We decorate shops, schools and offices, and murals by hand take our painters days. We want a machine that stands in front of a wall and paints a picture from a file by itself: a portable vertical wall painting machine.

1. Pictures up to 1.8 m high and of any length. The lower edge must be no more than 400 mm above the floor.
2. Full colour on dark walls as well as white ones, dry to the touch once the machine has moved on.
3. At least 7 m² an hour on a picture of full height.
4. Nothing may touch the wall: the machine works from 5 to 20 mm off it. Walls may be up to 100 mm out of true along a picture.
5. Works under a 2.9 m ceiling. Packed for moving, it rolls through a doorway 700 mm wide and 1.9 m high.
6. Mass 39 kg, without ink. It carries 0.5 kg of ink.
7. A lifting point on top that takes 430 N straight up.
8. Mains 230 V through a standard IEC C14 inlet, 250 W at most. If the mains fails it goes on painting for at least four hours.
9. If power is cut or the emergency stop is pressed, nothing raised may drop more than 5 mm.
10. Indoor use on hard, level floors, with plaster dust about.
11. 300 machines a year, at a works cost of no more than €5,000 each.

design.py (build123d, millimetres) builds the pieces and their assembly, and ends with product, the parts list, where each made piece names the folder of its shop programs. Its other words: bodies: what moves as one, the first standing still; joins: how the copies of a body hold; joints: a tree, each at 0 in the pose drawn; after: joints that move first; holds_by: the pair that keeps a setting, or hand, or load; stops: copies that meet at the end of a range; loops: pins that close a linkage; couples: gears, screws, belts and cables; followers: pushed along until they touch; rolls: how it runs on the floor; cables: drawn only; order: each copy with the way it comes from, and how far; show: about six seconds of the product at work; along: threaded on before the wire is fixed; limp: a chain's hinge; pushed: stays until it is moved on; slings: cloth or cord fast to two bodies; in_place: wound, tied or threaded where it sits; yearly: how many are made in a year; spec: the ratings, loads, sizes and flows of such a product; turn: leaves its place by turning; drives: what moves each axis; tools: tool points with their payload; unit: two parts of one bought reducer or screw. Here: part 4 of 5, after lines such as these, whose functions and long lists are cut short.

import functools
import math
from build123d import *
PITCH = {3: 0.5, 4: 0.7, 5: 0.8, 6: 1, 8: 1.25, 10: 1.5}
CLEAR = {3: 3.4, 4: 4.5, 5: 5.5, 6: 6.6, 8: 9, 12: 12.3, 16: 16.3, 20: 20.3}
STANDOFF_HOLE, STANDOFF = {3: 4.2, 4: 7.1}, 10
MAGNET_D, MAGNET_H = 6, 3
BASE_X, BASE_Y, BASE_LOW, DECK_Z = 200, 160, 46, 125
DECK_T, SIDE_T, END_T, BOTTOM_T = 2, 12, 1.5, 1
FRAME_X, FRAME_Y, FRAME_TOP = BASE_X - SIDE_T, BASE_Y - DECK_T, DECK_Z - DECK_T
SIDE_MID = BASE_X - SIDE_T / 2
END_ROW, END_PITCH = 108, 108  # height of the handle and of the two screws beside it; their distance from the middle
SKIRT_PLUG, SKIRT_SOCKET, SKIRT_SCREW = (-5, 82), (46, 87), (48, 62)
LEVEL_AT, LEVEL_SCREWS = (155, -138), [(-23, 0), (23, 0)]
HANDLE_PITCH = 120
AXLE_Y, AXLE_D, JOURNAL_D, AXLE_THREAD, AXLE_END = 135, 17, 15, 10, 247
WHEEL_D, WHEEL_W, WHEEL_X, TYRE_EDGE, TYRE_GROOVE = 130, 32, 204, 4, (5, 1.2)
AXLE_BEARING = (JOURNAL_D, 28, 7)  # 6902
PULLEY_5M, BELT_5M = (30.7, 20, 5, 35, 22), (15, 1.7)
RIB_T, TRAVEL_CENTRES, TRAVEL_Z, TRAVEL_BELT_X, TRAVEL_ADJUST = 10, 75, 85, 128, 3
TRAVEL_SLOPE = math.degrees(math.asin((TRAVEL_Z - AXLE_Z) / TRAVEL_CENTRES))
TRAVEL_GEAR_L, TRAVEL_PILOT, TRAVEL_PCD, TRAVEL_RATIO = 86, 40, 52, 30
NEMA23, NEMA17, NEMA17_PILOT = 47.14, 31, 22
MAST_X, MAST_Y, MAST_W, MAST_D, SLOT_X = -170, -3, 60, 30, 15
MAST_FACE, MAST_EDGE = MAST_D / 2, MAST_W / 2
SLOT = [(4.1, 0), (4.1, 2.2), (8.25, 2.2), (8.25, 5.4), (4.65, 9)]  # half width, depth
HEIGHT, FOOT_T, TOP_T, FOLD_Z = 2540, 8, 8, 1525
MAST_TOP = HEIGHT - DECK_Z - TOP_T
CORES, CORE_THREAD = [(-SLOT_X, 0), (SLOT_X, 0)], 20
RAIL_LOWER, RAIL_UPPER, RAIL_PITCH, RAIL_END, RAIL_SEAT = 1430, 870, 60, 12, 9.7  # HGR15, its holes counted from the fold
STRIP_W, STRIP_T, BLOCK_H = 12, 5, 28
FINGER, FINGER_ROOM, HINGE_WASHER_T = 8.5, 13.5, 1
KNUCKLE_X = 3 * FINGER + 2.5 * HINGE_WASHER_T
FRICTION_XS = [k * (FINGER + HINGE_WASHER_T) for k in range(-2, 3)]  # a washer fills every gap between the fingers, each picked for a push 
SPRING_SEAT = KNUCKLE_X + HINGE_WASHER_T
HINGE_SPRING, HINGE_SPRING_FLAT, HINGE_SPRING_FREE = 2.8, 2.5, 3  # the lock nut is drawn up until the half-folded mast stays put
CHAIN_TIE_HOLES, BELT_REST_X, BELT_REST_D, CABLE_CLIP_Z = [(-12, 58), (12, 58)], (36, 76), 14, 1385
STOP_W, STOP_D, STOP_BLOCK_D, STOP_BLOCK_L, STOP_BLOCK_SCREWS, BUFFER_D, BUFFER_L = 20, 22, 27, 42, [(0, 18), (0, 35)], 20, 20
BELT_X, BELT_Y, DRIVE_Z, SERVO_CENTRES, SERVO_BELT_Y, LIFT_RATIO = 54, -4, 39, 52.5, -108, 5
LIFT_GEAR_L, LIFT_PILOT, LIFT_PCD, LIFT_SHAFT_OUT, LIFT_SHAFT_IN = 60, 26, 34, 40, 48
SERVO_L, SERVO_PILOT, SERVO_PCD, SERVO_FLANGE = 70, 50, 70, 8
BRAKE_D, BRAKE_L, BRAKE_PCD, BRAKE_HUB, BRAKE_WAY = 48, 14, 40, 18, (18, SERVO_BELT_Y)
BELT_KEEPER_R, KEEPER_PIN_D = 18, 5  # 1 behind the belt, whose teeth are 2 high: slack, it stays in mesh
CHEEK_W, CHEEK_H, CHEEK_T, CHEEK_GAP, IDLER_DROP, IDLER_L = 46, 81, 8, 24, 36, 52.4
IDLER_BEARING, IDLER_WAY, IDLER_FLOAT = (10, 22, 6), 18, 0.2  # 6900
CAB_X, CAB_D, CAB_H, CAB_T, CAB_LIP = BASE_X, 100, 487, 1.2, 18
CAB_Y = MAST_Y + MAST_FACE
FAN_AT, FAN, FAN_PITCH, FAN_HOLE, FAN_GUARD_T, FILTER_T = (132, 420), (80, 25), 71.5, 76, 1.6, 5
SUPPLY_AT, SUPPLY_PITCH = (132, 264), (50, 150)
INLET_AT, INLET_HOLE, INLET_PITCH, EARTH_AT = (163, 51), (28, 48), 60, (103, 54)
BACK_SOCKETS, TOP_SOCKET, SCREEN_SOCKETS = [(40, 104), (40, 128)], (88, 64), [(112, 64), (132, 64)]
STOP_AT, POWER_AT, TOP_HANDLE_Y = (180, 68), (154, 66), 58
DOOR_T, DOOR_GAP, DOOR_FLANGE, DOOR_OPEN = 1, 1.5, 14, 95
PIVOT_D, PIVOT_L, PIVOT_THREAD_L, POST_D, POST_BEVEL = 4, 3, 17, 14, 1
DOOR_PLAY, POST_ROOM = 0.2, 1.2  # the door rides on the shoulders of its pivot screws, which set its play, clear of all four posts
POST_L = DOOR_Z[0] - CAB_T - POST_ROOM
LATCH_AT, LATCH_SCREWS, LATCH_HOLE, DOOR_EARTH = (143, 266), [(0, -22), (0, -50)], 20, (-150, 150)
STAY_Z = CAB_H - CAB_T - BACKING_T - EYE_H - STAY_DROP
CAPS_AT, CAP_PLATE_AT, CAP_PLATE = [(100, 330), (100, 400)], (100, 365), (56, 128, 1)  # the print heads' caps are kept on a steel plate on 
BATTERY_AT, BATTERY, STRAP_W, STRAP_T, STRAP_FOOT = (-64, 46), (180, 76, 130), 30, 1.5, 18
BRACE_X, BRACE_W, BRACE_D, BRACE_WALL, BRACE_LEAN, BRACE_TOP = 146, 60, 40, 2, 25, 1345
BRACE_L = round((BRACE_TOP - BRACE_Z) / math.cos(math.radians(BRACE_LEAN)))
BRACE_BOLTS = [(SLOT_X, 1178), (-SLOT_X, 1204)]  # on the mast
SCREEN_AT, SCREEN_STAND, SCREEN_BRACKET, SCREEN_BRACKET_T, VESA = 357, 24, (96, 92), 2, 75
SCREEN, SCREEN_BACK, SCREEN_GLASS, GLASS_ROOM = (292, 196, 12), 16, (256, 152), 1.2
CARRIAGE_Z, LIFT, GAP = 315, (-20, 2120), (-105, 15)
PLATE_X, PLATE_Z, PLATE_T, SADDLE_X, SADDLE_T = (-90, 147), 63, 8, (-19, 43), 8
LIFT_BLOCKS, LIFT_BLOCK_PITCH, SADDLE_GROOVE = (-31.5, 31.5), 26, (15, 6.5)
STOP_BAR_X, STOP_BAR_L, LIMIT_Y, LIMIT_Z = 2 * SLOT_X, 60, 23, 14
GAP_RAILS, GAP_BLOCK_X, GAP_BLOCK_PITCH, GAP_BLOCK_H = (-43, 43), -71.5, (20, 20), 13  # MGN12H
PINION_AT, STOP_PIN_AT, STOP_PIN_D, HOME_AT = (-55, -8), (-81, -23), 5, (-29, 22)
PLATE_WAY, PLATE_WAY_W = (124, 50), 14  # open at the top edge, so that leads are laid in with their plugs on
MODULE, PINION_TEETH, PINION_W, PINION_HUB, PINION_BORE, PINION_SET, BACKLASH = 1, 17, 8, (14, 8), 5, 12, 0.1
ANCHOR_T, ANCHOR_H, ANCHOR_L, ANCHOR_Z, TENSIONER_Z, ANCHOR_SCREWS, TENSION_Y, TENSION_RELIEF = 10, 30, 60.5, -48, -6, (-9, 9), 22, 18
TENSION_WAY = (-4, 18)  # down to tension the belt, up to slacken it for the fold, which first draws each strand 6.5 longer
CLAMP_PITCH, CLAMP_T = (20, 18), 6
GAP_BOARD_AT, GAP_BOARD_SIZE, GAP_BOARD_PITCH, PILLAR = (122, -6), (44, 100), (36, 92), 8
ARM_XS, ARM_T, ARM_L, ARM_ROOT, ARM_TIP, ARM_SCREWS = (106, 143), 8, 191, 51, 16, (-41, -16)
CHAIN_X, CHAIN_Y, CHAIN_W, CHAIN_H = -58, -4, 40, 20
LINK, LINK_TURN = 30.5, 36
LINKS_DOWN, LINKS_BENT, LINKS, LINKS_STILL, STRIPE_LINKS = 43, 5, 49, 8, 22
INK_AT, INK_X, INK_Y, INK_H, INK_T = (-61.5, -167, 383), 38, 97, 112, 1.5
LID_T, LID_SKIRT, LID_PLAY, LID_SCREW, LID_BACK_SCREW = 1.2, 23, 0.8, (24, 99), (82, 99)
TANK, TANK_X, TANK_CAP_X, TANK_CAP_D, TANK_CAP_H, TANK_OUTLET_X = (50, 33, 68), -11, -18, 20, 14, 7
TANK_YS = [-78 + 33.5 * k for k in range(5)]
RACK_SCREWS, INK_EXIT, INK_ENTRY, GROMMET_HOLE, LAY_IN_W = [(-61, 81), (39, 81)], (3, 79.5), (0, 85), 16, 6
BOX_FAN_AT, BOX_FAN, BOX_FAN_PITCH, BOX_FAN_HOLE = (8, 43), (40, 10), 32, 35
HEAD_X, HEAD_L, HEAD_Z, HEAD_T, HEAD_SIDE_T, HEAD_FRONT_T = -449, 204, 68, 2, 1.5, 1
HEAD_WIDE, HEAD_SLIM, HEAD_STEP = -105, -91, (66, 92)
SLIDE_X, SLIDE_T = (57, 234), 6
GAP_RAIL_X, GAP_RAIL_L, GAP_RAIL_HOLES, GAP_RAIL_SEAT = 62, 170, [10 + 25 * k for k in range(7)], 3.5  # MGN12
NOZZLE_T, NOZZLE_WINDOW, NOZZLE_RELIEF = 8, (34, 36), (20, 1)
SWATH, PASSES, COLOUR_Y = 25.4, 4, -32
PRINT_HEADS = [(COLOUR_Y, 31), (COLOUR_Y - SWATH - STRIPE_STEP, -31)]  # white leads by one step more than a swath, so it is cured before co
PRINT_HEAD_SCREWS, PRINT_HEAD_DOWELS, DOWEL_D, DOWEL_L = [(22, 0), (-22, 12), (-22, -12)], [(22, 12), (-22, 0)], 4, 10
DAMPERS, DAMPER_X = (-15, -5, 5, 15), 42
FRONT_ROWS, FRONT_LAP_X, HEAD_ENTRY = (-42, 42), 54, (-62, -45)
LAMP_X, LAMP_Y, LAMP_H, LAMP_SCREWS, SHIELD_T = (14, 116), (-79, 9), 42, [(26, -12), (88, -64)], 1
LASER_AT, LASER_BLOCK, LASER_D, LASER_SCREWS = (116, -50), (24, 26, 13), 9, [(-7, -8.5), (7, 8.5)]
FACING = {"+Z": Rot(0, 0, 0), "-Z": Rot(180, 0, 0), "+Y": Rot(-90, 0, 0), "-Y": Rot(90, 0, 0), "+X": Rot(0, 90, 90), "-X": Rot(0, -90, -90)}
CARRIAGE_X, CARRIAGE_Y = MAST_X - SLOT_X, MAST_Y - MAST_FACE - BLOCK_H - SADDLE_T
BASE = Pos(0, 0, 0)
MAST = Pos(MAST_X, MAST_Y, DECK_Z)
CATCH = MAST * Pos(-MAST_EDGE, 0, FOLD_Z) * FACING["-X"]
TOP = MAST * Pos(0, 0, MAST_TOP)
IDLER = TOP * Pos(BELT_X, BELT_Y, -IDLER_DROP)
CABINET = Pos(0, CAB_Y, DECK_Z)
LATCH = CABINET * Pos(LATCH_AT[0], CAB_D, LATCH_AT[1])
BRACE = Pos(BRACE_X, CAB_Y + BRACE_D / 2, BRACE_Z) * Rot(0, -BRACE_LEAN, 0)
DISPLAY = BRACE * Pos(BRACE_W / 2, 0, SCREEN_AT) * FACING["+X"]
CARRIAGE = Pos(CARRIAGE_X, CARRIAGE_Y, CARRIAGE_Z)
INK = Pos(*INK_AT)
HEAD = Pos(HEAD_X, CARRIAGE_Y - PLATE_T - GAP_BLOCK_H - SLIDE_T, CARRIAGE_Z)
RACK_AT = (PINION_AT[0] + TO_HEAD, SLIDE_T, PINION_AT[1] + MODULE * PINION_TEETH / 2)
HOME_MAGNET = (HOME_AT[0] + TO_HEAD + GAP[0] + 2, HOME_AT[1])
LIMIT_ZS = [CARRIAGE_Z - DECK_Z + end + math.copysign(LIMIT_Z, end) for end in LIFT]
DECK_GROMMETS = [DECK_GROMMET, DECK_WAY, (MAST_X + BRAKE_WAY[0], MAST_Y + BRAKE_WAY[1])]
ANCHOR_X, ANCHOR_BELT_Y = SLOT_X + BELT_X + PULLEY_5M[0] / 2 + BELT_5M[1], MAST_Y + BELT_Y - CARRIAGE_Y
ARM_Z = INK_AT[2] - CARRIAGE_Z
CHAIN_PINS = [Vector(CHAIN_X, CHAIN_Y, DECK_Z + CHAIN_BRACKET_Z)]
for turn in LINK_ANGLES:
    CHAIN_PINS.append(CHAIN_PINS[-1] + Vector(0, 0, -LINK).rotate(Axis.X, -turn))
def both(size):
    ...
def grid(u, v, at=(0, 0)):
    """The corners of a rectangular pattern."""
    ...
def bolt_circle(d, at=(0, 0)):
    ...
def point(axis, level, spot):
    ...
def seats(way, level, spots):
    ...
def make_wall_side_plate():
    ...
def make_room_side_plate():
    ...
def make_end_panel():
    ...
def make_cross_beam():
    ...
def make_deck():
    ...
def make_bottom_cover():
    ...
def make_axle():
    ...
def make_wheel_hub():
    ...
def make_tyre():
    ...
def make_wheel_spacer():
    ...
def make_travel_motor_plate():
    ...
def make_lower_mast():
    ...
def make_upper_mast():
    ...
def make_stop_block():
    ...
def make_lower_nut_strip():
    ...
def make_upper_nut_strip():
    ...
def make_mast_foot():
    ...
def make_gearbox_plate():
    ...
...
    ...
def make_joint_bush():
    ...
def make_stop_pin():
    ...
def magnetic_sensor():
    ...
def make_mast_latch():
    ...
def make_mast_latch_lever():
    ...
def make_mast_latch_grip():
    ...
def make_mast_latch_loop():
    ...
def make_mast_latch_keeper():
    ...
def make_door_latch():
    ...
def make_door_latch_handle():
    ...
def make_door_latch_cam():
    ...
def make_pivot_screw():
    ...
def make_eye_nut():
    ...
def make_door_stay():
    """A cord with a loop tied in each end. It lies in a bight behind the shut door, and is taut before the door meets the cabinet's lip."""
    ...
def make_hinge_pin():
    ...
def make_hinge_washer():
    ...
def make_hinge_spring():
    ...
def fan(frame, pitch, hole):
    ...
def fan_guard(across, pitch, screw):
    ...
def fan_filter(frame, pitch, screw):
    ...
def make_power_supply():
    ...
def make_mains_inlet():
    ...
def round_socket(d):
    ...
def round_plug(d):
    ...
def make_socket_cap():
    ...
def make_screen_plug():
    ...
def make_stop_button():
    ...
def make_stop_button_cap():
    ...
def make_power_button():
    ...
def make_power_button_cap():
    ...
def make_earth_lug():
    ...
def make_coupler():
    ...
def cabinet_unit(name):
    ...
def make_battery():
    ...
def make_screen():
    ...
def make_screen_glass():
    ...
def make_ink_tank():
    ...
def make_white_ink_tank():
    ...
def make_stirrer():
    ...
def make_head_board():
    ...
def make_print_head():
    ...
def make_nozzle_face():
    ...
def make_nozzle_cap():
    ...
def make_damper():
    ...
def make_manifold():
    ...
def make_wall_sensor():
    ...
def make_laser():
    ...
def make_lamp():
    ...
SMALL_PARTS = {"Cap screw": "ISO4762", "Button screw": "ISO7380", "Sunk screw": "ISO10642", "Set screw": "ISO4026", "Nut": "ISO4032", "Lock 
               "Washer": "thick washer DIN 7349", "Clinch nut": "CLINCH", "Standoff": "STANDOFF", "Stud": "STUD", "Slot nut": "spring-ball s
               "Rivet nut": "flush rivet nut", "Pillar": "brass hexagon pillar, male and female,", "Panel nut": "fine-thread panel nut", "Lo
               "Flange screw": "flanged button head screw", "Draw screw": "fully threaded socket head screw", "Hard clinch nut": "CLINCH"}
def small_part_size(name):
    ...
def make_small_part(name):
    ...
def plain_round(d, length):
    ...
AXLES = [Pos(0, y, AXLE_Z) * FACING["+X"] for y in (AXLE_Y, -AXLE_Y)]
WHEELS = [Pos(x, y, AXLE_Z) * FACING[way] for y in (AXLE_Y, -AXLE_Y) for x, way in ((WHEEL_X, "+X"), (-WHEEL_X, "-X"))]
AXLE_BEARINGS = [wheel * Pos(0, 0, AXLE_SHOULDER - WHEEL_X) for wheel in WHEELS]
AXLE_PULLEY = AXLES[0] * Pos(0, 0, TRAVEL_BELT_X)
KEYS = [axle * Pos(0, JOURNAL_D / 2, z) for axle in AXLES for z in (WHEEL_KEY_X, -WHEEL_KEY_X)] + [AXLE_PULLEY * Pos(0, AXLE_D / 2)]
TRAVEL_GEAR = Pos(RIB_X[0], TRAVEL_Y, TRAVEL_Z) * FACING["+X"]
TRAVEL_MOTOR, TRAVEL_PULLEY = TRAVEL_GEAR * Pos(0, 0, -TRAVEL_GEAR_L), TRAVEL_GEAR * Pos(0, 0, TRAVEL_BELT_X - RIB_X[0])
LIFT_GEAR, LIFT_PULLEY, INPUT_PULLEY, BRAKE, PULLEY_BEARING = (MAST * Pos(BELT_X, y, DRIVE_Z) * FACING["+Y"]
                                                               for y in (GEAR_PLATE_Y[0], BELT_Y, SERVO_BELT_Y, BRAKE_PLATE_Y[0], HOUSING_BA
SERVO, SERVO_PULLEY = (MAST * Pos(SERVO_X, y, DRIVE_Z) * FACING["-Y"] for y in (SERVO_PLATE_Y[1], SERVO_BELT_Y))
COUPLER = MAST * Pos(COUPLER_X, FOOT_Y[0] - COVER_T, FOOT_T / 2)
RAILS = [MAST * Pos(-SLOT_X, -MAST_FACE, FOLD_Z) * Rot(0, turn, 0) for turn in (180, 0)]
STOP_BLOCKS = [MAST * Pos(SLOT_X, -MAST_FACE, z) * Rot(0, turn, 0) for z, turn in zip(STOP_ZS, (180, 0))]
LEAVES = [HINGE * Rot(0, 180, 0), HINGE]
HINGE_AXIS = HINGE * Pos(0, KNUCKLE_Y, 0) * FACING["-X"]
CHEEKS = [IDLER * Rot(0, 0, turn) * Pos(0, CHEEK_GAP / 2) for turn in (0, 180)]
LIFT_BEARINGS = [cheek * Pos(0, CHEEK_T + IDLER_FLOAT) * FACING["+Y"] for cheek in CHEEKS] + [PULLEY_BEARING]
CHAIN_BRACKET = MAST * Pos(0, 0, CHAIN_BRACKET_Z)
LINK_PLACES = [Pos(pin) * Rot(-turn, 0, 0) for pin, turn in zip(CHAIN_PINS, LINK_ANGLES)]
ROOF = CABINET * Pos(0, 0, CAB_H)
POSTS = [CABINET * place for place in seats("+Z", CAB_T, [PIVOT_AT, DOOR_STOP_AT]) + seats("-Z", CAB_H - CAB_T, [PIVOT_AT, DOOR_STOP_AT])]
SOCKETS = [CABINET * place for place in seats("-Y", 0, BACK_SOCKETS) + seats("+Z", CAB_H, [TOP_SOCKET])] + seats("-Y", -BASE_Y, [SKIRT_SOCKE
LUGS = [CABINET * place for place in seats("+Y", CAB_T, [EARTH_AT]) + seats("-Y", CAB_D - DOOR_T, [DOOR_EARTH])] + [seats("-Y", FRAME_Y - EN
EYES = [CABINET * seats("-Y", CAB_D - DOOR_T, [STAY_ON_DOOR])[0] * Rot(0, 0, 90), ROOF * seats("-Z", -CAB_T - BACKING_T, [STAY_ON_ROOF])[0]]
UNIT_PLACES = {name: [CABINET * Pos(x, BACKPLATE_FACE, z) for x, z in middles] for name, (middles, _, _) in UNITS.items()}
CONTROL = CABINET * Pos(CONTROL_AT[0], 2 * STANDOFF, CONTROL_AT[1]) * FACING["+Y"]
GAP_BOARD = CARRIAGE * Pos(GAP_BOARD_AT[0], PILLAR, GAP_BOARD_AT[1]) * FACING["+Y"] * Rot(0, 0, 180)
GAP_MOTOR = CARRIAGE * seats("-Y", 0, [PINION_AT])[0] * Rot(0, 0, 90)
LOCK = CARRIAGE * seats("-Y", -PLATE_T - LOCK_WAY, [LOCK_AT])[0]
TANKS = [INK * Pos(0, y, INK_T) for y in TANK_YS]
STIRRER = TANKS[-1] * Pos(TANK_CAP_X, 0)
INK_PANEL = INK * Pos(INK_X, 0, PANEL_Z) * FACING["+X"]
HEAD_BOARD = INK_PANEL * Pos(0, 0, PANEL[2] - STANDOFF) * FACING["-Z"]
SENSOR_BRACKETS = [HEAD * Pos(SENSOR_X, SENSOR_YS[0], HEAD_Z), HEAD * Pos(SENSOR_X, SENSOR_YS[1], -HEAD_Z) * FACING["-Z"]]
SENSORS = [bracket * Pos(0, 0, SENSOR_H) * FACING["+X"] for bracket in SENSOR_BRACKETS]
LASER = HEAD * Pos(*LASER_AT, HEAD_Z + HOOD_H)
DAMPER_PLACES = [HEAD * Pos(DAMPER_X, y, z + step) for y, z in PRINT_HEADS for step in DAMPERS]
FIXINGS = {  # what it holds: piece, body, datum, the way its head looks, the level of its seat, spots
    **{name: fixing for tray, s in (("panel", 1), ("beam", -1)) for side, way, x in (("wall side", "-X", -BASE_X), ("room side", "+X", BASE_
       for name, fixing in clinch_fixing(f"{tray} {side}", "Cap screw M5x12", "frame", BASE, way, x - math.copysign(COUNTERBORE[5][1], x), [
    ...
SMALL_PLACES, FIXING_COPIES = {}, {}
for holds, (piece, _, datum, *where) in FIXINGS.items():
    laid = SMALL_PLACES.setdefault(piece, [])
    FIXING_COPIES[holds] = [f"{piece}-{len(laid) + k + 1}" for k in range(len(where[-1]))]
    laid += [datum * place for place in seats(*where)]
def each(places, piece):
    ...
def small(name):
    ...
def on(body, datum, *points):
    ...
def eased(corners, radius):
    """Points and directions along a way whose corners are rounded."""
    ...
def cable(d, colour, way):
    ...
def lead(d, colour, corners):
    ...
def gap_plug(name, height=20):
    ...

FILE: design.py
def chain_lead(side):
    """From the round plug on the cabinet, up inside the brace, over the chain bracket and down the drag chain."""
    x, y = TOP_SOCKET
    way = eased(on("frame", ROOF, (x + 2.6 * side, y, 36), (x + 2.6 * side, y, 112 + 7 * side)) + on("frame", BRACE, (0, 26, 122 + 7 * side), (0, 3 * side, 122 + 7 * side), (0, 3 * side, BRACE_L - 45))
                + on("frame", MAST, (-8 + 6 * side, 33, 1270), (SLOT_X, 26 + 3 * side, 1350), (SLOT_X, 26 + 3 * side, 1420), (84, 30 + 3 * side, 1420), (84, 30 + 3 * side, 1518))
                + on("frame", Pos(CHAIN_PINS[0]), (3 * side, -2, 101), (3 * side, -2, 14)), 18)
    for k in range(LINKS):
        way.append((link_body(k), (LINK_PLACES[k] * Pos(3 * side, 0, -LINK / 2)).position, (CHAIN_PINS[k + 1] - CHAIN_PINS[k]).normalized()))
    return way


def loop_strand(k):
    """One of the eleven tubes and leads that hang from the ink box to the back of the head."""
    middle = eased(on("carriage", INK, (INK_EXIT[0], 4 - INK_Y, INK_EXIT[1]), (INK_EXIT[0], -INK_Y - 42, INK_EXIT[1]))
                   + on("head", HEAD, (200, -208, -102), (246, HEAD_ENTRY[0], HEAD_ENTRY[1]), (HEAD_L + 14, *HEAD_ENTRY)), 19)
    radius, turn = (4.8, 45 * k) if k < 8 else (1.8, 120 * k)
    aside, last, way = Vector(radius, 0, 0).rotate(Axis.Y, turn), middle[0][2], []
    for body, at, heading in middle:
        if last.get_angle(heading) > 0.1:
            aside = aside.rotate(Axis((0, 0, 0), last.cross(heading)), last.get_angle(heading))
        way.append((body, at + aside, heading))
        last = heading
    return way


def loop_lead(k, d, start, end, outside=False):
    """A strand of the loop with its runs at both ends; the leads that stay outside the head leave the loop before its last bend."""
    strand = loop_strand(k)[:-2 if outside else None]
    (_, first, into), (_, last, out) = strand[0], strand[-1]
    before = eased(start + [("carriage", first - into * 6), ("carriage", first)], 3.2 * d)
    after = eased([("head", last), ("head", last + out * (15 if outside else 45))] + end, 3.5 * d)
    return cable(d, "black", before[:-1] + strand + after[1:])


def ink_tube(k):
    y, top = TANK_YS[k] + 8, INK_T + TANK[2] + 2
    target = on("head", DAMPER_PLACES[k], (70, 0, 0), (38, 0, 0)) if k < 4 else on("head", MANIFOLD, (45, 0, 0), (16, 0, 0))
    return loop_lead((6, 5, 7, 4, 0)[k], 3, on("carriage", INK, (TANK_OUTLET_X, y, top), (TANK_OUTLET_X, y, top + 12.4 + 4 * k)), target)


def into_ink_box(plug, height):
    """From a plug of the gap board, through the carriage plate's notch and up into the ink box."""
    x, aside, _ = Vector(4.3, 0).rotate(Axis.Z, 45 * ("lamp", "laser", "upper sensor", "lower sensor", "stirrer").index(plug))
    z, entry = PLATE_WAY[1] + 4.5 + aside, INK_ENTRY[1] + aside
    return gap_plug(plug) + on("carriage", CARRIAGE, (PLATE_WAY[0] + x, PILLAR + 20, z)) + on("carriage", INK, (x, entry, z - ARM_Z), (x, entry, height))


def head_lead(k, plug, d, end):
    """Through the ink box and the loop to a sensor, the laser or the lamp."""
    return loop_lead((3, 8, 9, 10)[k], d, into_ink_box(plug, INK_EXIT[1]) + on("carriage", INK, (1.3 * k - 3, -50, INK_EXIT[1])), end, True)


def screen_lead(k):
    x, y = SCREEN_SOCKETS[k]
    return lead(4, "black", on("frame", ROOF, (x, y, 36), (x, y + 4, 88 - 14 * k)) + on("frame", BRACE, (0, 26, 88 - 18 * k), (0, 9 - 18 * k, 88 - 18 * k), (0, 9 - 18 * k, 240 + 12 * k), (0, 42, 240 + 12 * k))
                + on("frame", DISPLAY, (38 + 22 * k, -128, SCREEN_STAND + 8), (38 + 22 * k, -62, SCREEN_STAND + 8)))


def over_tensioner(plug, y, above):
    """From a plug of the gap board toward the rail, above the belt's tensioner at the top of its way."""
    z = TENSIONER_Z + ANCHOR_H / 2 + TENSION_WAY[1] + above
    return gap_plug(plug) + on("carriage", CARRIAGE, (110, PILLAR + 20, z), (97, y, z), (78, y, z))


def limit_lead(plug, side):
    x, z = STOP_BAR_X + STOP_W / 2 + 14, side * LIMIT_Z
    return lead(2, "black", over_tensioner(plug, 14, 3 + 1.2 * side) + on("carriage", CARRIAGE, (x + 9, LIMIT_Y, z), (x, LIMIT_Y, z)))


def link_body(k):
    return f"link {k + 1}" if k >= LINKS_STILL else "frame"


MANIFOLD = HEAD * Pos(DAMPER_X + 32, *PRINT_HEADS[1])

if __name__ == "__main__":
    wide_pulley = pulley(PULLEY_5M, 10)
    assembly = Compound(children=[
        Pos(-SIDE_MID, 0) * Rot(0, 0, 180) * make_wall_side_plate(),  # Wall side plate-1
        Pos(SIDE_MID, 0) * make_room_side_plate(),  # Room side plate-1
        Pos(0, FRAME_Y) * make_end_panel(),  # End panel-1
        Pos(0, -FRAME_Y) * Rot(0, 0, 180) * make_cross_beam(),  # Cross beam-1
        BASE * make_deck(),  # Deck-1
        Pos(0, 0, BASE_LOW) * make_bottom_cover(),  # Bottom cover-1
        *each(AXLES, make_axle()),  # Axle
        *each(WHEELS, make_wheel_hub()),  # Wheel hub
        *each(WHEELS, make_tyre()),  # Tyre
        *each([wheel * Pos(0, 0, BASE_X - WHEEL_X) for wheel in WHEELS], make_wheel_spacer()),  # Wheel spacer
        *each(AXLE_BEARINGS, ring(AXLE_BEARING, False)),  # Axle bearing inner ring
        *each(AXLE_BEARINGS, ring(AXLE_BEARING, True)),  # Axle bearing outer ring
        *each(KEYS, make_key()),  # Key
        Pos(END_PITCH, 0) * make_travel_motor_plate(),  # Travel motor plate-1
        TRAVEL_GEAR * make_travel_gearbox(),  # Travel gearbox-1
        TRAVEL_GEAR * make_travel_gear_output(),  # Travel gear output-1
        TRAVEL_GEAR * make_travel_gear_input(),  # Travel gear input-1
        TRAVEL_MOTOR * make_travel_motor(),  # Travel motor-1
        TRAVEL_MOTOR * make_travel_rotor(),  # Travel rotor-1
        TRAVEL_PULLEY * pulley(PULLEY_5M, 14),  # Travel pulley-1
        AXLE_PULLEY * pulley(PULLEY_5M, AXLE_D),  # Axle pulley-1
        TRAVEL_PULLEY * Rot(0, 0, -TRAVEL_SLOPE) * belt(PULLEY_5M, BELT_5M, TRAVEL_CENTRES),  # Travel belt-1
        *each(seats("+Y", FRAME_Y, [(0, END_ROW)]) + [ROOF * Pos(0, TOP_HANDLE_Y)], make_handle()),  # Handle
        Pos(*LEVEL_AT, DECK_Z) * make_spirit_level(),  # Spirit level-1
        *each(seats("+Z", DECK_Z, DECK_GROMMETS), grommet(DECK_T)),  # Deck grommet
        *each(seats("-Y", -BASE_Y, [SKIRT_PLUG]), grommet(DECK_T, 0)),  # Blind grommet
        MAST * make_mast_foot(),  # Mast foot-1
        MAST * Pos(0, 0, FOOT_T) * make_lower_mast(),  # Lower mast-1
        MAST * Pos(0, 0, FOLD_Z) * make_upper_mast(),  # Upper mast-1
        RAILS[0] * lift_rail(RAIL_LOWER),  # Lower rail-1
        RAILS[1] * lift_rail(RAIL_UPPER),  # Upper rail-1
        RAILS[0] * Pos(0, SLOT[1][1]) * make_lower_nut_strip(),  # Lower nut strip-1
        RAILS[1] * Pos(0, SLOT[1][1]) * make_upper_nut_strip(),  # Upper nut strip-1
        MAST * make_gearbox_plate(),  # Gearbox plate-1
        MAST * make_servo_plate(),  # Servo plate-1
        MAST * make_pulley_housing(),  # Pulley housing-1
        MAST * make_brake_plate(),  # Brake plate-1
        BRAKE * make_lift_brake(),  # Lift brake-1
        BRAKE * make_lift_brake_disc(),  # Lift brake disc-1
        LIFT_GEAR * make_lift_gearbox(),  # Lift gearbox-1
        LIFT_GEAR * make_lift_gear_output(),  # Lift gear output-1
        LIFT_GEAR * make_lift_gear_input(),  # Lift gear input-1
        SERVO * make_lift_servo(),  # Lift servo-1
        SERVO * make_lift_rotor(),  # Lift rotor-1
        SERVO_PULLEY * pulley(PULLEY_5M, 14, flanged=False),  # Servo pulley-1
        INPUT_PULLEY * pulley(PULLEY_5M, 10),  # Input pulley-1
        SERVO_PULLEY * belt(PULLEY_5M, BELT_5M, SERVO_CENTRES),  # Servo belt-1
        *each([LIFT_PULLEY, IDLER * FACING["+Y"]], wide_pulley),  # Lift pulley
        LIFT_PULLEY * Rot(0, 0, -90) * belt(PULLEY_5M, BELT_5M, MAST_TOP - IDLER_DROP - DRIVE_Z),  # Lift belt-1
        MAST * make_drive_cover(),  # Drive cover-1
        COUPLER * make_coupler(),  # Servo coupler-1
        *each(STOP_BLOCKS, make_stop_block()),  # Stop block
        *each([stop * Pos(0, -STOP_D / 2) * FACING["-Z"] for stop in STOP_BLOCKS], make_buffer()),  # Buffer
        *each([MAST * place for place in seats("-Y", -MAST_FACE, [(SLOT_X, z) for z in LIMIT_ZS])], make_limit_magnet()),  # Limit magnet
        *each([MAST * place for place in seats("+Z", FOLD_Z, CORES)], make_joint_pin()),  # Joint pin
        *each([MAST * place for place in seats("+Z", FOLD_Z, CORES)], make_joint_bush()),  # Joint bush
        *each(LEAVES, make_hinge_leaf()),  # Hinge leaf
        HINGE_AXIS * make_hinge_pin(),  # Hinge pin-1
        *each([HINGE_AXIS * Pos(0, 0, x) for x in FRICTION_XS], make_hinge_washer()),  # Friction washer
        *each([HINGE_AXIS * Pos(0, 0, x) for x in both(KNUCKLE_X + HINGE_WASHER_T / 2)], make_hinge_washer()),  # Thrust washer
        HINGE_AXIS * Pos(0, 0, SPRING_SEAT) * make_hinge_spring(),  # Hinge disc spring-1
        CATCH * make_mast_latch(),  # Mast latch-1
        CATCH * make_mast_latch_lever(),  # Mast latch lever-1
        CATCH * make_mast_latch_grip(),  # Mast latch grip-1
        CATCH * make_mast_latch_loop(),  # Mast latch loop-1
        CATCH * make_mast_latch_keeper(),  # Mast latch keeper-1
        TOP * make_top_plate(),  # Top plate-1
        *each(CHEEKS, make_idler_cheek()),  # Idler cheek
        *each([cheek * Pos(0, CHEEK_T) for cheek in CHEEKS], make_bearing_plate()),  # Bearing plate
        *each(LIFT_BEARINGS, ring(IDLER_BEARING, False)),  # Idler bearing inner ring
        *each(LIFT_BEARINGS, ring(IDLER_BEARING, True)),  # Idler bearing outer ring
        IDLER * FACING["+Y"] * make_idler_shaft(),  # Idler shaft-1
        IDLER * Pos(0, -CHEEK_GAP / 2 - CHEEK_T, BELT_KEEPER_R + KEEPER_PIN_D / 2) * FACING["+Y"] * plain_round(KEEPER_PIN_D, CHEEK_GAP + 2 * CHEEK_T),  # Belt keeper pin-1
        ROOF * Pos(MAST_X, 0) * make_mast_angle(),  # Mast angle-1
        CHAIN_BRACKET * make_chain_bracket(),  # Chain bracket-1
        CHAIN_BRACKET * make_belt_rest(),  # Belt rest-1
        MAST * Pos(SLOT_X, MAST_FACE, CABLE_CLIP_Z) * make_cable_clip(),  # Cable clip-1
        Pos(CHAIN_PINS[0]) * chain_end(False, CAB_Y - CHAIN_Y),  # Chain fixed end-1
        *each(LINK_PLACES, make_chain_link()),  # Chain link
        Pos(CHAIN_PINS[-1]) * chain_end(True, CHAIN_H / 2),  # Chain moving end-1
        CABINET * make_cabinet_shell(),  # Cabinet shell-1
        ROOF * make_cabinet_top(),  # Cabinet top-1
        ROOF * Pos(0, 0, -CAB_T) * make_handle_backing(),  # Handle backing-1
        CABINET * make_cabinet_floor(),  # Cabinet floor-1
        *each(POSTS, make_door_post()),  # Door post
        *each([post * Pos(0, 0, POST_L + POST_ROOM - DOOR_PLAY) for post in POSTS[::2]], make_pivot_screw()),  # Pivot screw
        CABINET * make_door(),  # Door-1
        LATCH * make_door_latch(),  # Door latch-1
        LATCH * make_door_latch_handle(),  # Door latch handle-1
        LATCH * make_door_latch_cam(),  # Door latch cam-1
        *each(EYES, make_eye_nut()),  # Eye nut
        CABINET * Pos(0, 0, STAY_Z) * make_door_stay(),  # Door stay-1
        CABINET * seats("-Y", CAB_D - DOOR_T, [CAP_PLATE_AT])[0] * make_cap_plate(),  # Cap plate-1
        *each([CABINET * place for place in seats("-Y", CAB_D - DOOR_T - CAP_PLATE[2], CAPS_AT)], make_nozzle_cap()),  # Nozzle cap
        CABINET * seats("+Y", CAB_T, [FAN_AT])[0] * fan(FAN, FAN_PITCH, 4),  # Fan-1
        CABINET * seats("-Y", 0, [FAN_AT])[0] * fan_filter(FAN, FAN_PITCH, 4),  # Fan filter-1
        CABINET * seats("-Y", -FILTER_T, [FAN_AT])[0] * fan_guard(FAN_HOLE, FAN_PITCH, 4),  # Fan guard-1
        CABINET * Pos(point("Y", CAB_T, SUPPLY_AT)) * make_power_supply(),  # Power supply-1
        CABINET * Pos(point("Y", 0, INLET_AT)) * make_mains_inlet(),  # Mains inlet-1
        *each(LUGS, make_earth_lug()),  # Earth lug
        SOCKETS[0] * round_socket(16),  # Servo socket-1
        SOCKETS[0] * round_plug(16),  # Servo plug-1
        SOCKETS[1] * round_socket(16),  # Round socket-1
        SOCKETS[1] * round_plug(16),  # Round plug-1
        SOCKETS[2] * round_socket(20),  # Carriage socket-1
        SOCKETS[2] * round_plug(20),  # Carriage plug-1
        SOCKETS[3] * round_socket(16),  # Pendant socket-1
        SOCKETS[3] * make_socket_cap(),  # Socket cap-1
        *each([ROOF * Pos(spot) for spot in SCREEN_SOCKETS], make_screen_plug()),  # Screen plug
        ROOF * Pos(STOP_AT) * make_stop_button(),  # Stop button-1
        ROOF * Pos(STOP_AT) * make_stop_button_cap(),  # Stop button cap-1
        ROOF * Pos(POWER_AT) * make_power_button(),  # Power button-1
        ROOF * Pos(POWER_AT) * make_power_button_cap(),  # Power button cap-1
        CABINET * Pos(*BATTERY_AT, CAB_T) * make_battery(),  # Battery-1
        CABINET * Pos(*BATTERY_AT, CAB_T) * make_battery_strap(),  # Battery strap-1
        CABINET * Pos(0, STANDOFF) * make_mounting_plate(),  # Mounting plate-1
        *each(UNIT_PLACES["Computer"], cabinet_unit("Computer")),  # Computer
        *each(UNIT_PLACES["Servo drive"], cabinet_unit("Servo drive")),  # Servo drive
        *each(UNIT_PLACES["Stepper driver"], cabinet_unit("Stepper driver")),  # Stepper driver
        *each(UNIT_PLACES["Converter 24 V"], cabinet_unit("Converter 24 V")),  # Converter 24 V
        *each(UNIT_PLACES["Converter 12 V"], cabinet_unit("Converter 12 V")),  # Converter 12 V
        *each(UNIT_PLACES["Stop relay"], cabinet_unit("Stop relay")),  # Stop relay
        *each(UNIT_PLACES["Precharge resistor"], cabinet_unit("Precharge resistor")),  # Precharge resistor
        *each(UNIT_PLACES["Battery charger"], cabinet_unit("Battery charger")),  # Battery charger
        CONTROL * make_control_board(),  # Control board-1
        ROOF * make_brace_foot(),  # Brace foot-1
        BRACE * make_brace(),  # Brace-1
        BRACE * make_slit_edging(),  # Slit edging-1
        BRACE * seats("+Y", BRACE_D / 2, on_brace(BRACE_BOLTS))[0] * make_fold_buffer(),  # Fold buffer-1
        DISPLAY * make_screen_bracket(),  # Screen bracket-1
        DISPLAY * Pos(0, 0, SCREEN_STAND) * make_screen(),  # Screen-1
        DISPLAY * Pos(0, 0, SCREEN_STAND + SCREEN_BACK + SCREEN[2]) * make_screen_glass(),  # Screen glass-1
        *each([Pos(CARRIAGE_X, MAST_Y - MAST_FACE, CARRIAGE_Z + z) for z in LIFT_BLOCKS], make_lift_block()),  # Lift block
        CARRIAGE * make_saddle(),  # Saddle-1
        CARRIAGE * make_carriage_plate(),  # Carriage plate-1
        CARRIAGE * make_notch_edging(),  # Notch edging-1
        LOCK * make_small_part("Button screw M6x25"),  # Transport lock screw-1
        CARRIAGE * make_stop_bar(),  # Stop bar-1
        *each([CARRIAGE * place for place in seats("+X", STOP_BAR_X + STOP_W / 2, grid(0, 2 * LIMIT_Z, (LIMIT_Y, 0)))], magnetic_sensor()),  # Limit sensor
        CARRIAGE * Pos(ANCHOR_X, 0, ANCHOR_Z) * make_belt_anchor(),  # Belt anchor-1
        CARRIAGE * Pos(ANCHOR_X, 0, TENSIONER_Z) * make_belt_tensioner(),  # Belt tensioner-1
        *each([CARRIAGE * Pos(ANCHOR_X - BELT_5M[1], ANCHOR_BELT_Y, z) for z in (ANCHOR_Z, TENSIONER_Z)], make_belt_clamp()),  # Belt clamp
        *each([CARRIAGE * Pos(GAP_BLOCK_X, -PLATE_T - GAP_BLOCK_H, z) for z in GAP_RAILS], make_gap_block()),  # Gap block
        GAP_MOTOR * make_gap_motor(),  # Gap motor-1
        GAP_MOTOR * make_gap_rotor(),  # Gap rotor-1
        GAP_MOTOR * Pos(0, 0, PINION_SET) * make_pinion(),  # Pinion-1
        CARRIAGE * seats("-Y", 0, [STOP_PIN_AT])[0] * make_stop_pin(),  # Stop pin-1
        CARRIAGE * seats("+Y", 0, [HOME_AT])[0] * magnetic_sensor(),  # Home sensor-1
        GAP_BOARD * make_gap_board(),  # Gap board-1
        CARRIAGE * make_gap_motor_cover(),  # Gap motor cover-1
        CARRIAGE * make_gap_board_cover(),  # Gap board cover-1
        *each([CARRIAGE * Pos(x, -PLATE_T, ARM_Z) for x in ARM_XS], make_box_arm()),  # Box arm
        Pos(CHAIN_PINS[-1]) * Pos(0, CHAIN_H / 2) * make_chain_block(),  # Chain block-1
        INK * make_ink_box(),  # Ink box-1
        INK * Pos(-INK_X, 0) * make_ink_box_back(),  # Ink box back-1
        INK * make_ink_box_partition(),  # Ink box partition-1
        INK * seats("-Y", INK_Y + BOX_FAN[1], [BOX_FAN_AT])[0] * fan(BOX_FAN, BOX_FAN_PITCH, CLEAR[3]),  # Ink box fan-1
        INK * seats("+Y", INK_Y + BOX_FAN[1], [BOX_FAN_AT])[0] * fan_filter(BOX_FAN, BOX_FAN_PITCH, 3),  # Ink box fan filter-1
        INK * seats("+Y", INK_Y + BOX_FAN[1] + FILTER_T, [BOX_FAN_AT])[0] * fan_guard(BOX_FAN_HOLE, BOX_FAN_PITCH, 3),  # Ink box fan guard-1
        INK * Pos(0, 0, INK_H + 2 * LID_T) * make_ink_box_lid(),  # Ink box lid-1
        INK_PANEL * make_ink_box_panel(),  # Ink box panel-1
        HEAD_BOARD * make_head_board(),  # Head board-1
        INK * make_tank_rack(),  # Tank rack-1
        *each(TANKS[:-1], make_ink_tank()),  # Ink tank
        TANKS[-1] * make_white_ink_tank(),  # White ink tank-1
        STIRRER * make_stirrer(),  # Stirrer-1
        *each([INK * seats("-Y", -INK_Y, [INK_EXIT])[0], INK * Pos(*INK_ENTRY, INK_T), HEAD * seats("+X", HEAD_L, [HEAD_ENTRY])[0]], grommet(INK_T)),  # Grommet
        HEAD * make_slide_plate(),  # Slide plate-1
        HEAD * seats("-Y", SLIDE_T, [HOME_MAGNET])[0] * plain_round(MAGNET_D, MAGNET_H),  # Magnet-1
        *each([HEAD * Pos(GAP_RAIL_X, SLIDE_T, z) for z in GAP_RAILS], make_gap_rail()),  # Gap rail
        HEAD * Pos(RACK_AT) * make_rack(),  # Rack-1
        HEAD * make_head_shell(),  # Head shell-1
        HEAD * make_head_side_cover(),  # Head side cover-1
        HEAD * Pos(0, HEAD_WIDE) * make_head_front_cover(),  # Head front cover-1
        HEAD * make_nozzle_plate(),  # Nozzle plate-1
        *each([HEAD * place for place in seats("-X", NOZZLE_T + 4, print_head_dowels())], plain_round(DOWEL_D, DOWEL_L)),  # Print head dowel

        *each([HEAD * place for place in seats("-X", 0, PRINT_HEADS)], make_nozzle_guard()),  # Nozzle guard
        *each([HEAD * Pos(0, *spot) for spot in PRINT_HEADS], make_print_head()),  # Print head
        *each([HEAD * Pos(0, *spot) for spot in PRINT_HEADS], make_nozzle_face()),  # Nozzle face
        *each(DAMPER_PLACES, make_damper()),  # Damper
        MANIFOLD * make_manifold(),  # White ink manifold-1
        HEAD * Pos(0, 0, HEAD_Z) * make_sensor_hood(),  # Sensor hood-1
        *each(SENSOR_BRACKETS, make_sensor_bracket()),  # Sensor bracket
        *each(SENSORS, make_wall_sensor()),  # Wall sensor
        LASER * make_laser_block(),  # Laser block-1
        LASER * Pos(0, 0, LASER_BLOCK[2] / 2) * FACING["+X"] * make_laser(),  # Laser-1
        HEAD * Pos(0, 0, -HEAD_Z) * make_lamp_shield(),  # Lamp shield-1
        HEAD * Pos(0, 0, -HEAD_Z - SHIELD_T) * make_lamp(),  # Curing lamp-1
        *small("Button screw M3x6"),  # Button screw M3x6
        *small("Button screw M3x8"),  # Button screw M3x8
        *small("Button screw M3x10"),  # Button screw M3x10
        *small("Button screw M3x14"),  # Button screw M3x14
        *small("Button screw M3x16"),  # Button screw M3x16
        *small("Button screw M3x20"),  # Button screw M3x20
        *small("Button screw M4x6"),  # Button screw M4x6
        *small("Button screw M4x8"),  # Button screw M4x8
        *small("Button screw M4x12"),  # Button screw M4x12
        *small("Button screw M4x16"),  # Button screw M4x16
        *small("Button screw M4x35"),  # Button screw M4x35
        *small("Button screw M5x8"),  # Button screw M5x8
        *small("Button screw M5x10"),  # Button screw M5x10
        *small("Button screw M5x18"),  # Button screw M5x18
        *small("Button screw M6x10"),  # Button screw M6x10
        *small("Button screw M6x16"),  # Button screw M6x16
        *small("Cap screw M3x8"),  # Cap screw M3x8
        *small("Cap screw M3x10"),  # Cap screw M3x10
        *small("Cap screw M3x16"),  # Cap screw M3x16
        *small("Cap screw M3x50"),  # Cap screw M3x50
        *small("Cap screw M4x5"),  # Cap screw M4x5
        *small("Cap screw M4x10"),  # Cap screw M4x10
        *small("Cap screw M4x12"),  # Cap screw M4x12
        *small("Cap screw M4x16"),  # Cap screw M4x16
        *small("Cap screw M4x18"),  # Cap screw M4x18
        *small("Cap screw M4x35"),  # Cap screw M4x35
        *small("Draw screw M4x65"),  # Draw screw M4x65
        *small("Cap screw M5x12"),  # Cap screw M5x12
        *small("Cap screw M5x16"),  # Cap screw M5x16
        *small("Cap screw M5x20"),  # Cap screw M5x20
        *small("Cap screw M5x30"),  # Cap screw M5x30
        *small("Cap screw M6x10"),  # Cap screw M6x10
        *small("Cap screw M6x16"),  # Cap screw M6x16
        *small("Clinch nut M3"),  # Clinch nut M3
        *small("Clinch nut M4"),  # Clinch nut M4
        *small("Clinch nut M5"),  # Clinch nut M5
        *small("Clinch nut M6"),  # Clinch nut M6
        *small("Flange screw M5x10"),  # Flange screw M5x10
        *small("Hard clinch nut M4"),  # Hard clinch nut M4
        *small("Lock nut M8"),  # Lock nut M8
        *small("Lock nut M10"),  # Lock nut M10
        *small("Low screw M5x10"),  # Low screw M5x10
        *small("Nut M5"),  # Nut M5
        *small("Panel nut M12"),  # Panel nut M12
        *small("Panel nut M16"),  # Panel nut M16
        *small("Panel nut M20"),  # Panel nut M20
        *small("Pillar M3x8"),  # Pillar M3x8
        *small("Rivet nut M5"),  # Rivet nut M5
        *small("Set screw M3x4"),  # Set screw M3x4
        *small("Set screw M3x8"),  # Set screw M3x8
        *small("Set screw M4x4"),  # Set screw M4x4
        *small("Set screw M4x6"),  # Set screw M4x6
        *small("Slot nut M4"),  # Slot nut M4
        *small("Slot nut M5"),  # Slot nut M5
        *small("Slot nut M6"),  # Slot nut M6
        *small("Standoff M3x10"),  # Standoff M3x10
        *small("Standoff M4x10"),  # Standoff M4x10
        *small("Stud M5x10"),  # Stud M5x10
        *small("Sunk screw M3x10"),  # Sunk screw M3x10
        *small("Sunk screw M3x16"),  # Sunk screw M3x16
        *small("Sunk screw M4x10"),  # Sunk screw M4x10
        *small("Sunk screw M4x16"),  # Sunk screw M4x16
        *small("Sunk screw M5x12"),  # Sunk screw M5x12
        *small("Sunk screw M8x25"),  # Sunk screw M8x25
        *small("Washer M4"),  # Washer M4
        *small("Washer M6"),  # Washer M6
        *small("Washer M10"),  # Washer M10
    ])


# ---- The product

PLATE_ALLOY, SHEET_ALLOY, PROFILE_ALLOY, STEEL, STAINLESS = "aluminium 6061-T6", "aluminium 5052-H32", "aluminium 6063-T6", "steel DC01", "stainless steel 304"
GREY, BLUE, TEAL, BLACK, BRIGHT, BRUSHED = "#8d919a paint", "#0a96e6 paint", "#1191b8 paint", "black paint", "aluminium", "stainless steel"
MADE = {
    (PLATE_ALLOY, BRIGHT): ["Wheel hub", "Travel motor plate", "Lower nut strip", "Upper nut strip", "Top plate", "Bearing plate", "Saddle", "Carriage plate", "Belt anchor",
                            "Belt tensioner", "Box arm", "Chain block", "Slide plate", "Laser block", "Stop block", "Stop bar", "Hinge leaf"],
    (PLATE_ALLOY, "#1c1c1e anodised aluminium"): ["Mast foot", "Gearbox plate", "Servo plate", "Brake plate", "Pulley housing", "Idler cheek", "Nozzle plate", "Nozzle guard"],
    (PROFILE_ALLOY, BRIGHT): ["Lower mast", "Upper mast"],
    (PROFILE_ALLOY, BLUE): ["Brace"],
    (SHEET_ALLOY, BRIGHT): ["End panel", "Cross beam", "Bottom cover", "Mounting plate", "Battery strap", "Tank rack", "Handle backing"],
    (SHEET_ALLOY, BLUE): ["Door", "Brace foot", "Ink box panel"],
    (SHEET_ALLOY, TEAL): ["Ink box", "Ink box back", "Ink box partition", "Ink box lid", "Head shell", "Head side cover", "Sensor hood"],
    (SHEET_ALLOY, GREY): ["Deck", "Cabinet shell", "Cabinet top", "Cabinet floor"],
    (SHEET_ALLOY, BLACK): ["Drive cover"],
    (PLATE_ALLOY, GREY): ["Door post"],
    (STEEL, "zinc steel"): ["Cap plate"],
    (STAINLESS, BRUSHED): ["Mast angle", "Chain bracket", "Screen bracket", "Gap motor cover", "Gap board cover", "Head front cover", "Sensor bracket", "Lamp shield"],
    ("stainless steel 303", BRUSHED): ["Wheel spacer", "Idler shaft"],
    ("steel C45", "zinc steel"): ["Axle"],
    ("steel C45", "blackened steel"): ["Rack", "Pinion"],
    ("TPU", "#b3302f plastic"): ["Tyre"],
    ("FR4", "green plastic"): ["Control board", "Gap board"],
}


def threads(way, level, spots, d, depth, male=False, pitch=None):
    return [{"male": male, "d": d, "pitch": pitch or PITCH[d], "from": list(place.position), "to": list((place * Pos(0, 0, -depth)).position)} for place in seats(way, level, spots)]


def on_axis(d, low, high, male=False, pitch=None):
    return threads("+Z", high, [(0, 0)], d, high - low, male, pitch)


def bought(name, finish, material, grams=None, tapping=None):
    return {"bought": name, "finish": finish, "material": material, **({"grams": grams} if grams else {}), **({"threads": tapping} if tapping else {})}


def small_piece(name):
    kind, d, length = small_part_size(name)
    label = SMALL_PARTS[kind] + name[len(kind):]
    if kind == "Slot nut":
        return bought(label, "zinc steel", "steel", tapping=on_axis(d, -8, -0.6))
    if kind == "Rivet nut":
        return bought(label, "zinc steel", "steel", tapping=on_axis(d, -11, 0))
    if kind == "Hard clinch nut":  # type SP, harder than the stainless sheet that it is pressed into
        return bought(label, BRUSHED, "hardened stainless steel")
    if kind == "Panel nut":
        return bought(label + "x1", "nickel", "brass", tapping=on_axis(d, 0, 3, pitch=1))
    if kind == "Stud":  # pressed in flush before the door is coated
        return bought(label, BLUE, "steel")
    if name == FIXINGS["mounting plate nuts"][0]:  # likewise, in the cabinet's back
        return bought(label, GREY, "steel")
    if kind in ("Low screw", "Flange screw", "Draw screw"):
        return bought(label, "zinc steel", "steel", tapping=on_axis(d, -length, 0, True))
    if kind == "Pillar":
        return bought(label, "brass", "brass", tapping=on_axis(d, -6, 0, True) + on_axis(d, 2, length))
    return bought(label, "zinc steel", "steel")


def socket_piece(name, d, grams):
    return bought(name, "nickel", "zinc", grams, on_axis(d, -10, 0, True, 1) + on_axis(d - 1, 2, 8, True, 1))


def plug_piece(name, d, grams):
    return bought(name, "nickel", "zinc", grams, on_axis(d - 1, 3, 8, pitch=1))


def copies(piece, *numbers):
    return [f"{piece}-{k}" for k in (numbers if len(numbers) > 1 else range(1, numbers[0] + 1))]


def one(*pieces):
    return [name if name[-1].isdigit() or name[0] == "@" else name + "-1" for name in pieces]


def put(way, travel, *pieces):
    return {"put": one(*pieces), "from": list(point(way[1], int(way[0] + "1"), (0, 0))), "travel": travel}


def fit(*groups, via=()):
    """Steps that drive fixings home along their own axes; via is the rest of the way out of a box."""
    steps = []
    for holds in groups:
        piece, _, datum, way, *_ = FIXINGS[holds]
        kind, _, length = small_part_size(piece)
        travel, out = 50 if kind == "Panel nut" else length + 16, [round(v, 5) for v in (datum * FACING[way]).z_axis.direction]
        steps.append({"put": FIXING_COPIES[holds], **({"path": [[(travel + 6) * v for v in out], *via]} if via else {"from": out, "travel": travel})})
    return steps


def slide_in(travel, *groups):
    return [put("+Z", travel, *FIXING_COPIES[holds + " nuts"]) for holds in groups]


def group(name, first, *steps):
    return {"group": name, "steps": [{"put": one(*first)}, *steps]}


def chain_pose(links):
    """The lift raised by two link pitches for each link that has passed the chain's bend."""
    bent = lambda k, first: max(0, min(k + 1, first + LINKS_BENT) - max(k, first))
    return {"lift": 2 * LINK * links, **{link_body(k): LINK_TURN * (bent(k, LINKS_DOWN - links) - bent(k, LINKS_DOWN)) for k in range(LINKS_DOWN - STRIPE_LINKS, LINKS)}}


def stripe(steps, seconds=0.125):
    return [{"move": chain_pose(links), "seconds": seconds, "steady": True} for links in steps]


def spindle(name, base, place):
    return {"name": name, "type": "hinge", "on": base, "moves": name, "at": list(place.position), "axis": [abs(round(v)) for v in place.z_axis.direction]}


STEPPER, SERVO_MOTOR, GAP_STEPPER = "NEMA 23 stepper motor 57 x 56, 1.2 N m, 3 A", "servo motor 60 mm, 48 V 200 W, 0.64 N m, 17-bit encoder, tapped flange", "NEMA 17 stepper motor 42 x 38, 0.42 N m, 1.5 A"
TRAVEL_UNIT, LIFT_UNIT = "planetary gearbox 60 mm, 30:1, for NEMA 23", "planetary gearbox 40 mm, 5:1, with long keyed input and output shafts"
LIFT_BRAKE, WHITE_TANK = "spring-applied brake 48 x 14, 0.6 N m, 24 V 7 W", "UV ink tank 100 ml with dip tube and stirrer gear motor, 5 V 0.5 W"
CHAIN, MONITOR, PIEZO = "drag chain 15 x 30 R48, opening cross bars, end brackets with cable ties", "11.6 inch touch monitor, 12 V 8 W, VESA 75", f"piezo inkjet print head, 4 channels, {SWATH} mm"
CAM_LOCK, TOGGLE, STOP_SWITCH = "cabinet handle lock with cam", "over-centre toggle latch with adjustable U bolt, 1.6 kN", "latching stop button 16 mm, 2 NC, 24 V 3 A"
POWER_SWITCH = "latching push button 12 mm with light, 24 V 1 A"
PRESSED_INTO = {"Deck": ["cabinet", "strap"], "End panel": ["deck end", "panel wall side", "panel room side"], "Cross beam": ["deck beam", "skirt", "level", "beam wall side", "beam room side"],
                "Chain bracket": ["chain top"], "Cabinet top": ["angle on roof", "brace toe"],
                "Cabinet shell": ["inlet", "mounting plate"], "Mounting plate": ["control board"], "Tank rack": ["tank rack"], "Ink box": ["panel", "lid outer", "box fan"], "Ink box back": ["lid back"],
                "Ink box panel": ["head board"], "Head shell": ["hood near", "upper bracket", "lower bracket", "lamp", "head shell"], "Head side cover": ["cover lap", "side cover", "hood far"],
                "Sensor hood": ["laser block"]}


def clinch(sheet):
    return fit(*[holds + " nuts" for holds in PRESSED_INTO[sheet]])


def axle_body(k):
    """An axle with both its wheels."""
    return [f"Axle-{k + 1}"] + [name for piece in ("Wheel hub", "Tyre", "Wheel spacer", "Axle bearing inner ring", "Key") for name in copies(piece, 2 * k + 1, 2 * k + 2)]


BODIES = {
    "frame": one("Deck"),
    "drive axle": axle_body(0) + one("Axle pulley", "Key-5"),
    "idle axle": axle_body(1),
    "travel pulley": one("Travel pulley", "Travel gear output"),
    "travel rotor": one("Travel rotor", "Travel gear input"),
    "lift pulley": one("Lift pulley-1", "Lift gear output", "Idler bearing inner ring-3"),
    "lift input": one("Input pulley", "Lift gear input", "Lift brake disc"),
    "lift rotor": one("Servo pulley", "Lift rotor"),
    "upper mast": one("Upper mast", "Upper rail", "Upper nut strip", "Hinge leaf-2", "Mast latch keeper", "Stop block-2", "Buffer-2", "Limit magnet-2", "Top plate", "Belt keeper pin")
    + copies("Joint bush", 2) + copies("Idler cheek", 2) + copies("Bearing plate", 2) + copies("Idler bearing outer ring", 2),
    "mast latch": one("Mast latch lever", "Mast latch grip"),
    "latch loop": one("Mast latch loop"),
    "idler": one("Idler shaft", "Lift pulley-2") + copies("Idler bearing inner ring", 2),
    "door": one("Door", "Door latch", "Earth lug-2", "Eye nut-1", "Cap plate") + copies("Nozzle cap", 2),
    "door latch": one("Door latch handle", "Door latch cam"),
    "carriage": one("Carriage plate", "Saddle", "Stop bar", "Belt anchor", "Belt tensioner", "Gap motor", "Stop pin", "Home sensor", "Gap board", "Gap motor cover", "Gap board cover",
                    "Chain block", "Chain moving end", "Ink box", "Ink box back", "Ink box lid", "Ink box panel", "Head board", "Tank rack",
                    "Ink box partition", "Ink box fan", "Ink box fan filter", "Ink box fan guard", "White ink tank", "Notch edging")
    + copies("Lift block", 2) + copies("Limit sensor", 2) + copies("Belt clamp", 2) + copies("Gap block", 2) + copies("Box arm", 2) + copies("Ink tank", 4) + copies("Grommet", 2),
    "stirrer": one("Stirrer"),
    "transport lock": one("Transport lock screw"),
    "gap rotor": one("Gap rotor", "Pinion"),
    "head": one("Slide plate", "Rack", "Magnet", "Head shell", "Head side cover", "Head front cover", "Nozzle plate", "White ink manifold", "Sensor hood", "Laser block", "Laser",
                "Lamp shield", "Curing lamp", "Grommet-3") + copies("Damper", 8) + copies("Print head dowel", 4)
    + [name for piece in ("Gap rail", "Nozzle guard", "Print head", "Nozzle face", "Sensor bracket", "Wall sensor") for name in copies(piece, 2)],
    **{link_body(k): [f"Chain link-{k + 1}"] for k in range(LINKS_STILL, LINKS)},
}
for holds, fixing in FIXINGS.items():
    BODIES[fixing[1]] += FIXING_COPIES[holds]

product = {
    "name": "Vertical wall printer",
    "yearly": 300,
    "pieces": {
        "Wall side plate": {"folder": "wall_side_plate", "material": PLATE_ALLOY, "finish": BRIGHT},
        "Room side plate": {"folder": "room_side_plate", "material": PLATE_ALLOY, "finish": "#2a7db8 anodised aluminium"},
        **{name: {"folder": name.lower().replace(" ", "_"), "material": material, "finish": finish} for (material, finish), names in MADE.items() for name in names},
        **{name: small_piece(name) for name in SMALL_PLACES},
        **{f"{name} bearing {side} ring": {"bought": f"BEARING {size}"} for name, size in (("Axle", 6902), ("Idler", 6900)) for side in ("inner", "outer")},
        "Stop pin": bought("slotted spring pin ISO 8752 5 x 20", "blackened steel", "hardened steel"),
        "Joint pin": bought("ground taper locating pin 8 x 21, 30 degrees", "steel", "hardened steel"),
        "Joint bush": bought("ground taper locating bush 10 x 8, 30 degrees", "steel", "hardened steel"),
        "Print head dowel": {"bought": f"ISO2338 {DOWEL_D}x{DOWEL_L}"},
        "Belt keeper pin": {"bought": f"ISO2338 {KEEPER_PIN_D}x{CHEEK_GAP + 2 * CHEEK_T}"},
        "Transport lock screw": bought("button head screw M6x25 with nylon patch", "zinc steel", "steel", tapping=on_axis(6, -25, 0, True)),
        "Magnet": {"bought": "MAGNET 6x3"},
        "Key": bought("parallel key DIN 6885 A 5 x 5 x 16", "steel", "steel C45"),
        "Travel motor": bought(STEPPER, BLACK, "steel", 500),
        "Travel rotor": bought(STEPPER, "steel", "steel", 200),
        "Travel gearbox": bought(TRAVEL_UNIT, "steel", "steel", 750, threads("+Z", 0, bolt_circle(TRAVEL_PCD), 5, 10) + threads("-Z", -TRAVEL_GEAR_L, grid(NEMA23, NEMA23), 4, 10)),
        "Travel gear output": bought(TRAVEL_UNIT, "steel", "steel", 280),
        "Travel gear input": bought(TRAVEL_UNIT, "steel", "steel", 70),
        "Lift servo": bought(SERVO_MOTOR, BLACK, "aluminium", 600, threads("+Z", 0, bolt_circle(SERVO_PCD), 5, SERVO_FLANGE)),
        "Lift rotor": bought(SERVO_MOTOR, "steel", "steel", 230),
        "Lift brake": bought(LIFT_BRAKE, "steel", "steel", 140),
        "Lift brake disc": bought(LIFT_BRAKE, "steel", "steel", 25, threads("-Y", -BRAKE_HUB / 2, [(0, 4)], 4, 4)),
        "Lift gearbox": bought(LIFT_UNIT, "steel", "steel", 330, threads("+Z", 0, bolt_circle(LIFT_PCD), 4, 10)),
        "Lift gear output": bought(LIFT_UNIT, "steel", "steel", 110),
        "Lift gear input": bought(LIFT_UNIT, "steel", "steel", 60),
        **{name: bought(f"timing pulley HTD {size}, keyed bore {bore}", BRIGHT, "aluminium", tapping=threads("+X", 12.7, [(0, 0)], 4, 12.7 - bore / 2)) for name, size, bore in (
            ("Travel pulley", "5M 20 teeth", 14), ("Axle pulley", "5M 20 teeth", AXLE_D), ("Lift pulley", "5M 20 teeth", 10), ("Servo pulley", "5M 20 teeth, without flanges", 14), ("Input pulley", "5M 20 teeth", 10))},
        "Travel belt": bought("timing belt HTD 250-5M-15", "black rubber", "rubber", 15),
        "Servo belt": bought("timing belt HTD 205-5M-15", "black rubber", "rubber", 12),
        "Lift belt": bought("steel-corded timing belt HTD 5M-15, 4.76 m", "black rubber", "TPU", 290),
        "Belt clamp": bought("toothed clamp plate for HTD 5M-15", BRIGHT, "aluminium", tapping=threads("+X", 0, grid(*CLAMP_PITCH), 3, CLAMP_T)),
        "Lower rail": bought(f"profile rail HGR15 x {RAIL_LOWER}", "steel", "hardened steel", 2060),
        "Upper rail": bought(f"profile rail HGR15 x {RAIL_UPPER}", "steel", "hardened steel", 1280),
        "Lift block": bought("linear ball bearing block HGH15CA with wipers", "steel", "hardened steel", 180, threads("-Y", -BLOCK_H, grid(LIFT_BLOCK_PITCH, LIFT_BLOCK_PITCH), 4, 5.5)),
        "Gap rail": bought("miniature profile rail MGN12 x 170", BRUSHED, "hardened steel", 110),
        "Gap block": bought("linear ball bearing block MGN12H, lightly preloaded, with wipers", BRUSHED, "hardened steel", 54, threads("+Y", GAP_BLOCK_H, grid(*GAP_BLOCK_PITCH), 3, 3.5)),
        "Gap motor": bought(GAP_STEPPER, BLACK, "steel", 210, threads("+Z", 0, grid(NEMA17, NEMA17), 3, 4.5)),
        "Gap rotor": bought(GAP_STEPPER, "steel", "steel", 70),
        **{name: bought(CHAIN, "black plastic", "PA6-GF30") for name in ("Chain link", "Chain fixed end", "Chain moving end")},
        "Handle": bought("bridge handle, 120 centres, M6 inserts", "black plastic", "PA6-GF30", 60, threads("-Z", 0, grid(HANDLE_PITCH, 0), 6, 14)),
        "Spirit level": bought("screw-on spirit level 56 mm", "#4a4a44 plastic", "acrylic"),
        "Deck grommet": bought("split grommet 13 x 16 for 2 mm sheet", "black rubber", "rubber"),
        "Blind grommet": bought("blind grommet 16 for 2 mm sheet", "black rubber", "rubber"),
        "Grommet": bought("split grommet 13 x 16 for 1.5 mm sheet", "black rubber", "rubber"),
        "Slit edging": bought("adhesive-lined grommet strip for 2 mm walls", "black rubber", "rubber"),
        "Notch edging": bought("adhesive-lined grommet strip for 8 mm plate", "black rubber", "rubber"),
        "Belt rest": bought("adhesive-lined round edge guard 14 for 3 mm sheet", "#e9e4cf plastic", "PVC"),
        "Cable clip": bought("self-adhesive cable clip", "black plastic", "PA6"),
        "Fold buffer": bought("push-in rubber buffer 18 x 4 for a 12 mm hole", "black rubber", "rubber"),
        "Buffer": bought("rubber buffer 20 x 20 with M6 stud", "black rubber", "rubber", 14, on_axis(6, -8, 0, True)),
        "Hinge pin": bought("shoulder screw ISO 7379 10 x 60, M8", "zinc steel", "steel", tapping=on_axis(8, KNUCKLE_X + 3, KNUCKLE_X + 16, True)),
        "Friction washer": bought("friction washer 10.2 x 20 x 1", "#5a4632 plastic", "phenolic laminate"),
        "Thrust washer": bought("PTFE-faced thrust washer 10.2 x 20 x 1", "steel", "steel"),
        "Hinge disc spring": bought(f"two nested disc springs DIN 2093 20 x 10.2 x 1.25, {HINGE_SPRING_FREE} high when free", "blackened steel", "spring steel"),
        "Pivot screw": bought("dog-point set screw ISO 4028 M6x20 with nylon patch", BRUSHED, "stainless steel", tapping=on_axis(6, -PIVOT_THREAD_L, 0, True)),
        "Eye nut": bought("eye nut M5", "zinc steel", "steel", tapping=on_axis(5, 0, 9.6)),
        "Door stay": bought("aramid cord 1.6 mm", "black plastic", "cord", 4),
        "Mast latch": bought(TOGGLE, "zinc steel", "steel"),
        "Mast latch lever": bought(TOGGLE, "zinc steel", "steel"),
        "Mast latch grip": bought(TOGGLE, "#b01828 plastic", "PVC"),
        "Mast latch loop": bought(TOGGLE, "zinc steel", "steel"),
        "Mast latch keeper": bought("keeper for the over-centre latch", "zinc steel", "steel"),
        "Door latch": bought(CAM_LOCK, "chrome", "zinc", 60, threads("-Y", 0, LATCH_SCREWS, 3, 5.5)),
        "Door latch handle": bought(CAM_LOCK, "chrome", "zinc", 35, threads("-Y", -8.8, [(0, 0)], 4, 10)),
        "Door latch cam": bought("cranked cam 47 mm, 8 mm square", "zinc steel", "steel"),
        "Limit magnet": bought("countersunk channel magnet 30 x 13 x 5", "nickel", "steel", 13),
        "Limit sensor": bought("magnetic proximity sensor M6, 24 V, PNP normally closed", "nickel", "brass", 10, on_axis(6, -18, 0, True)),
        "Home sensor": bought("magnetic proximity sensor M6, 24 V, NPN", "nickel", "brass", 10, on_axis(6, -18, 0, True)),
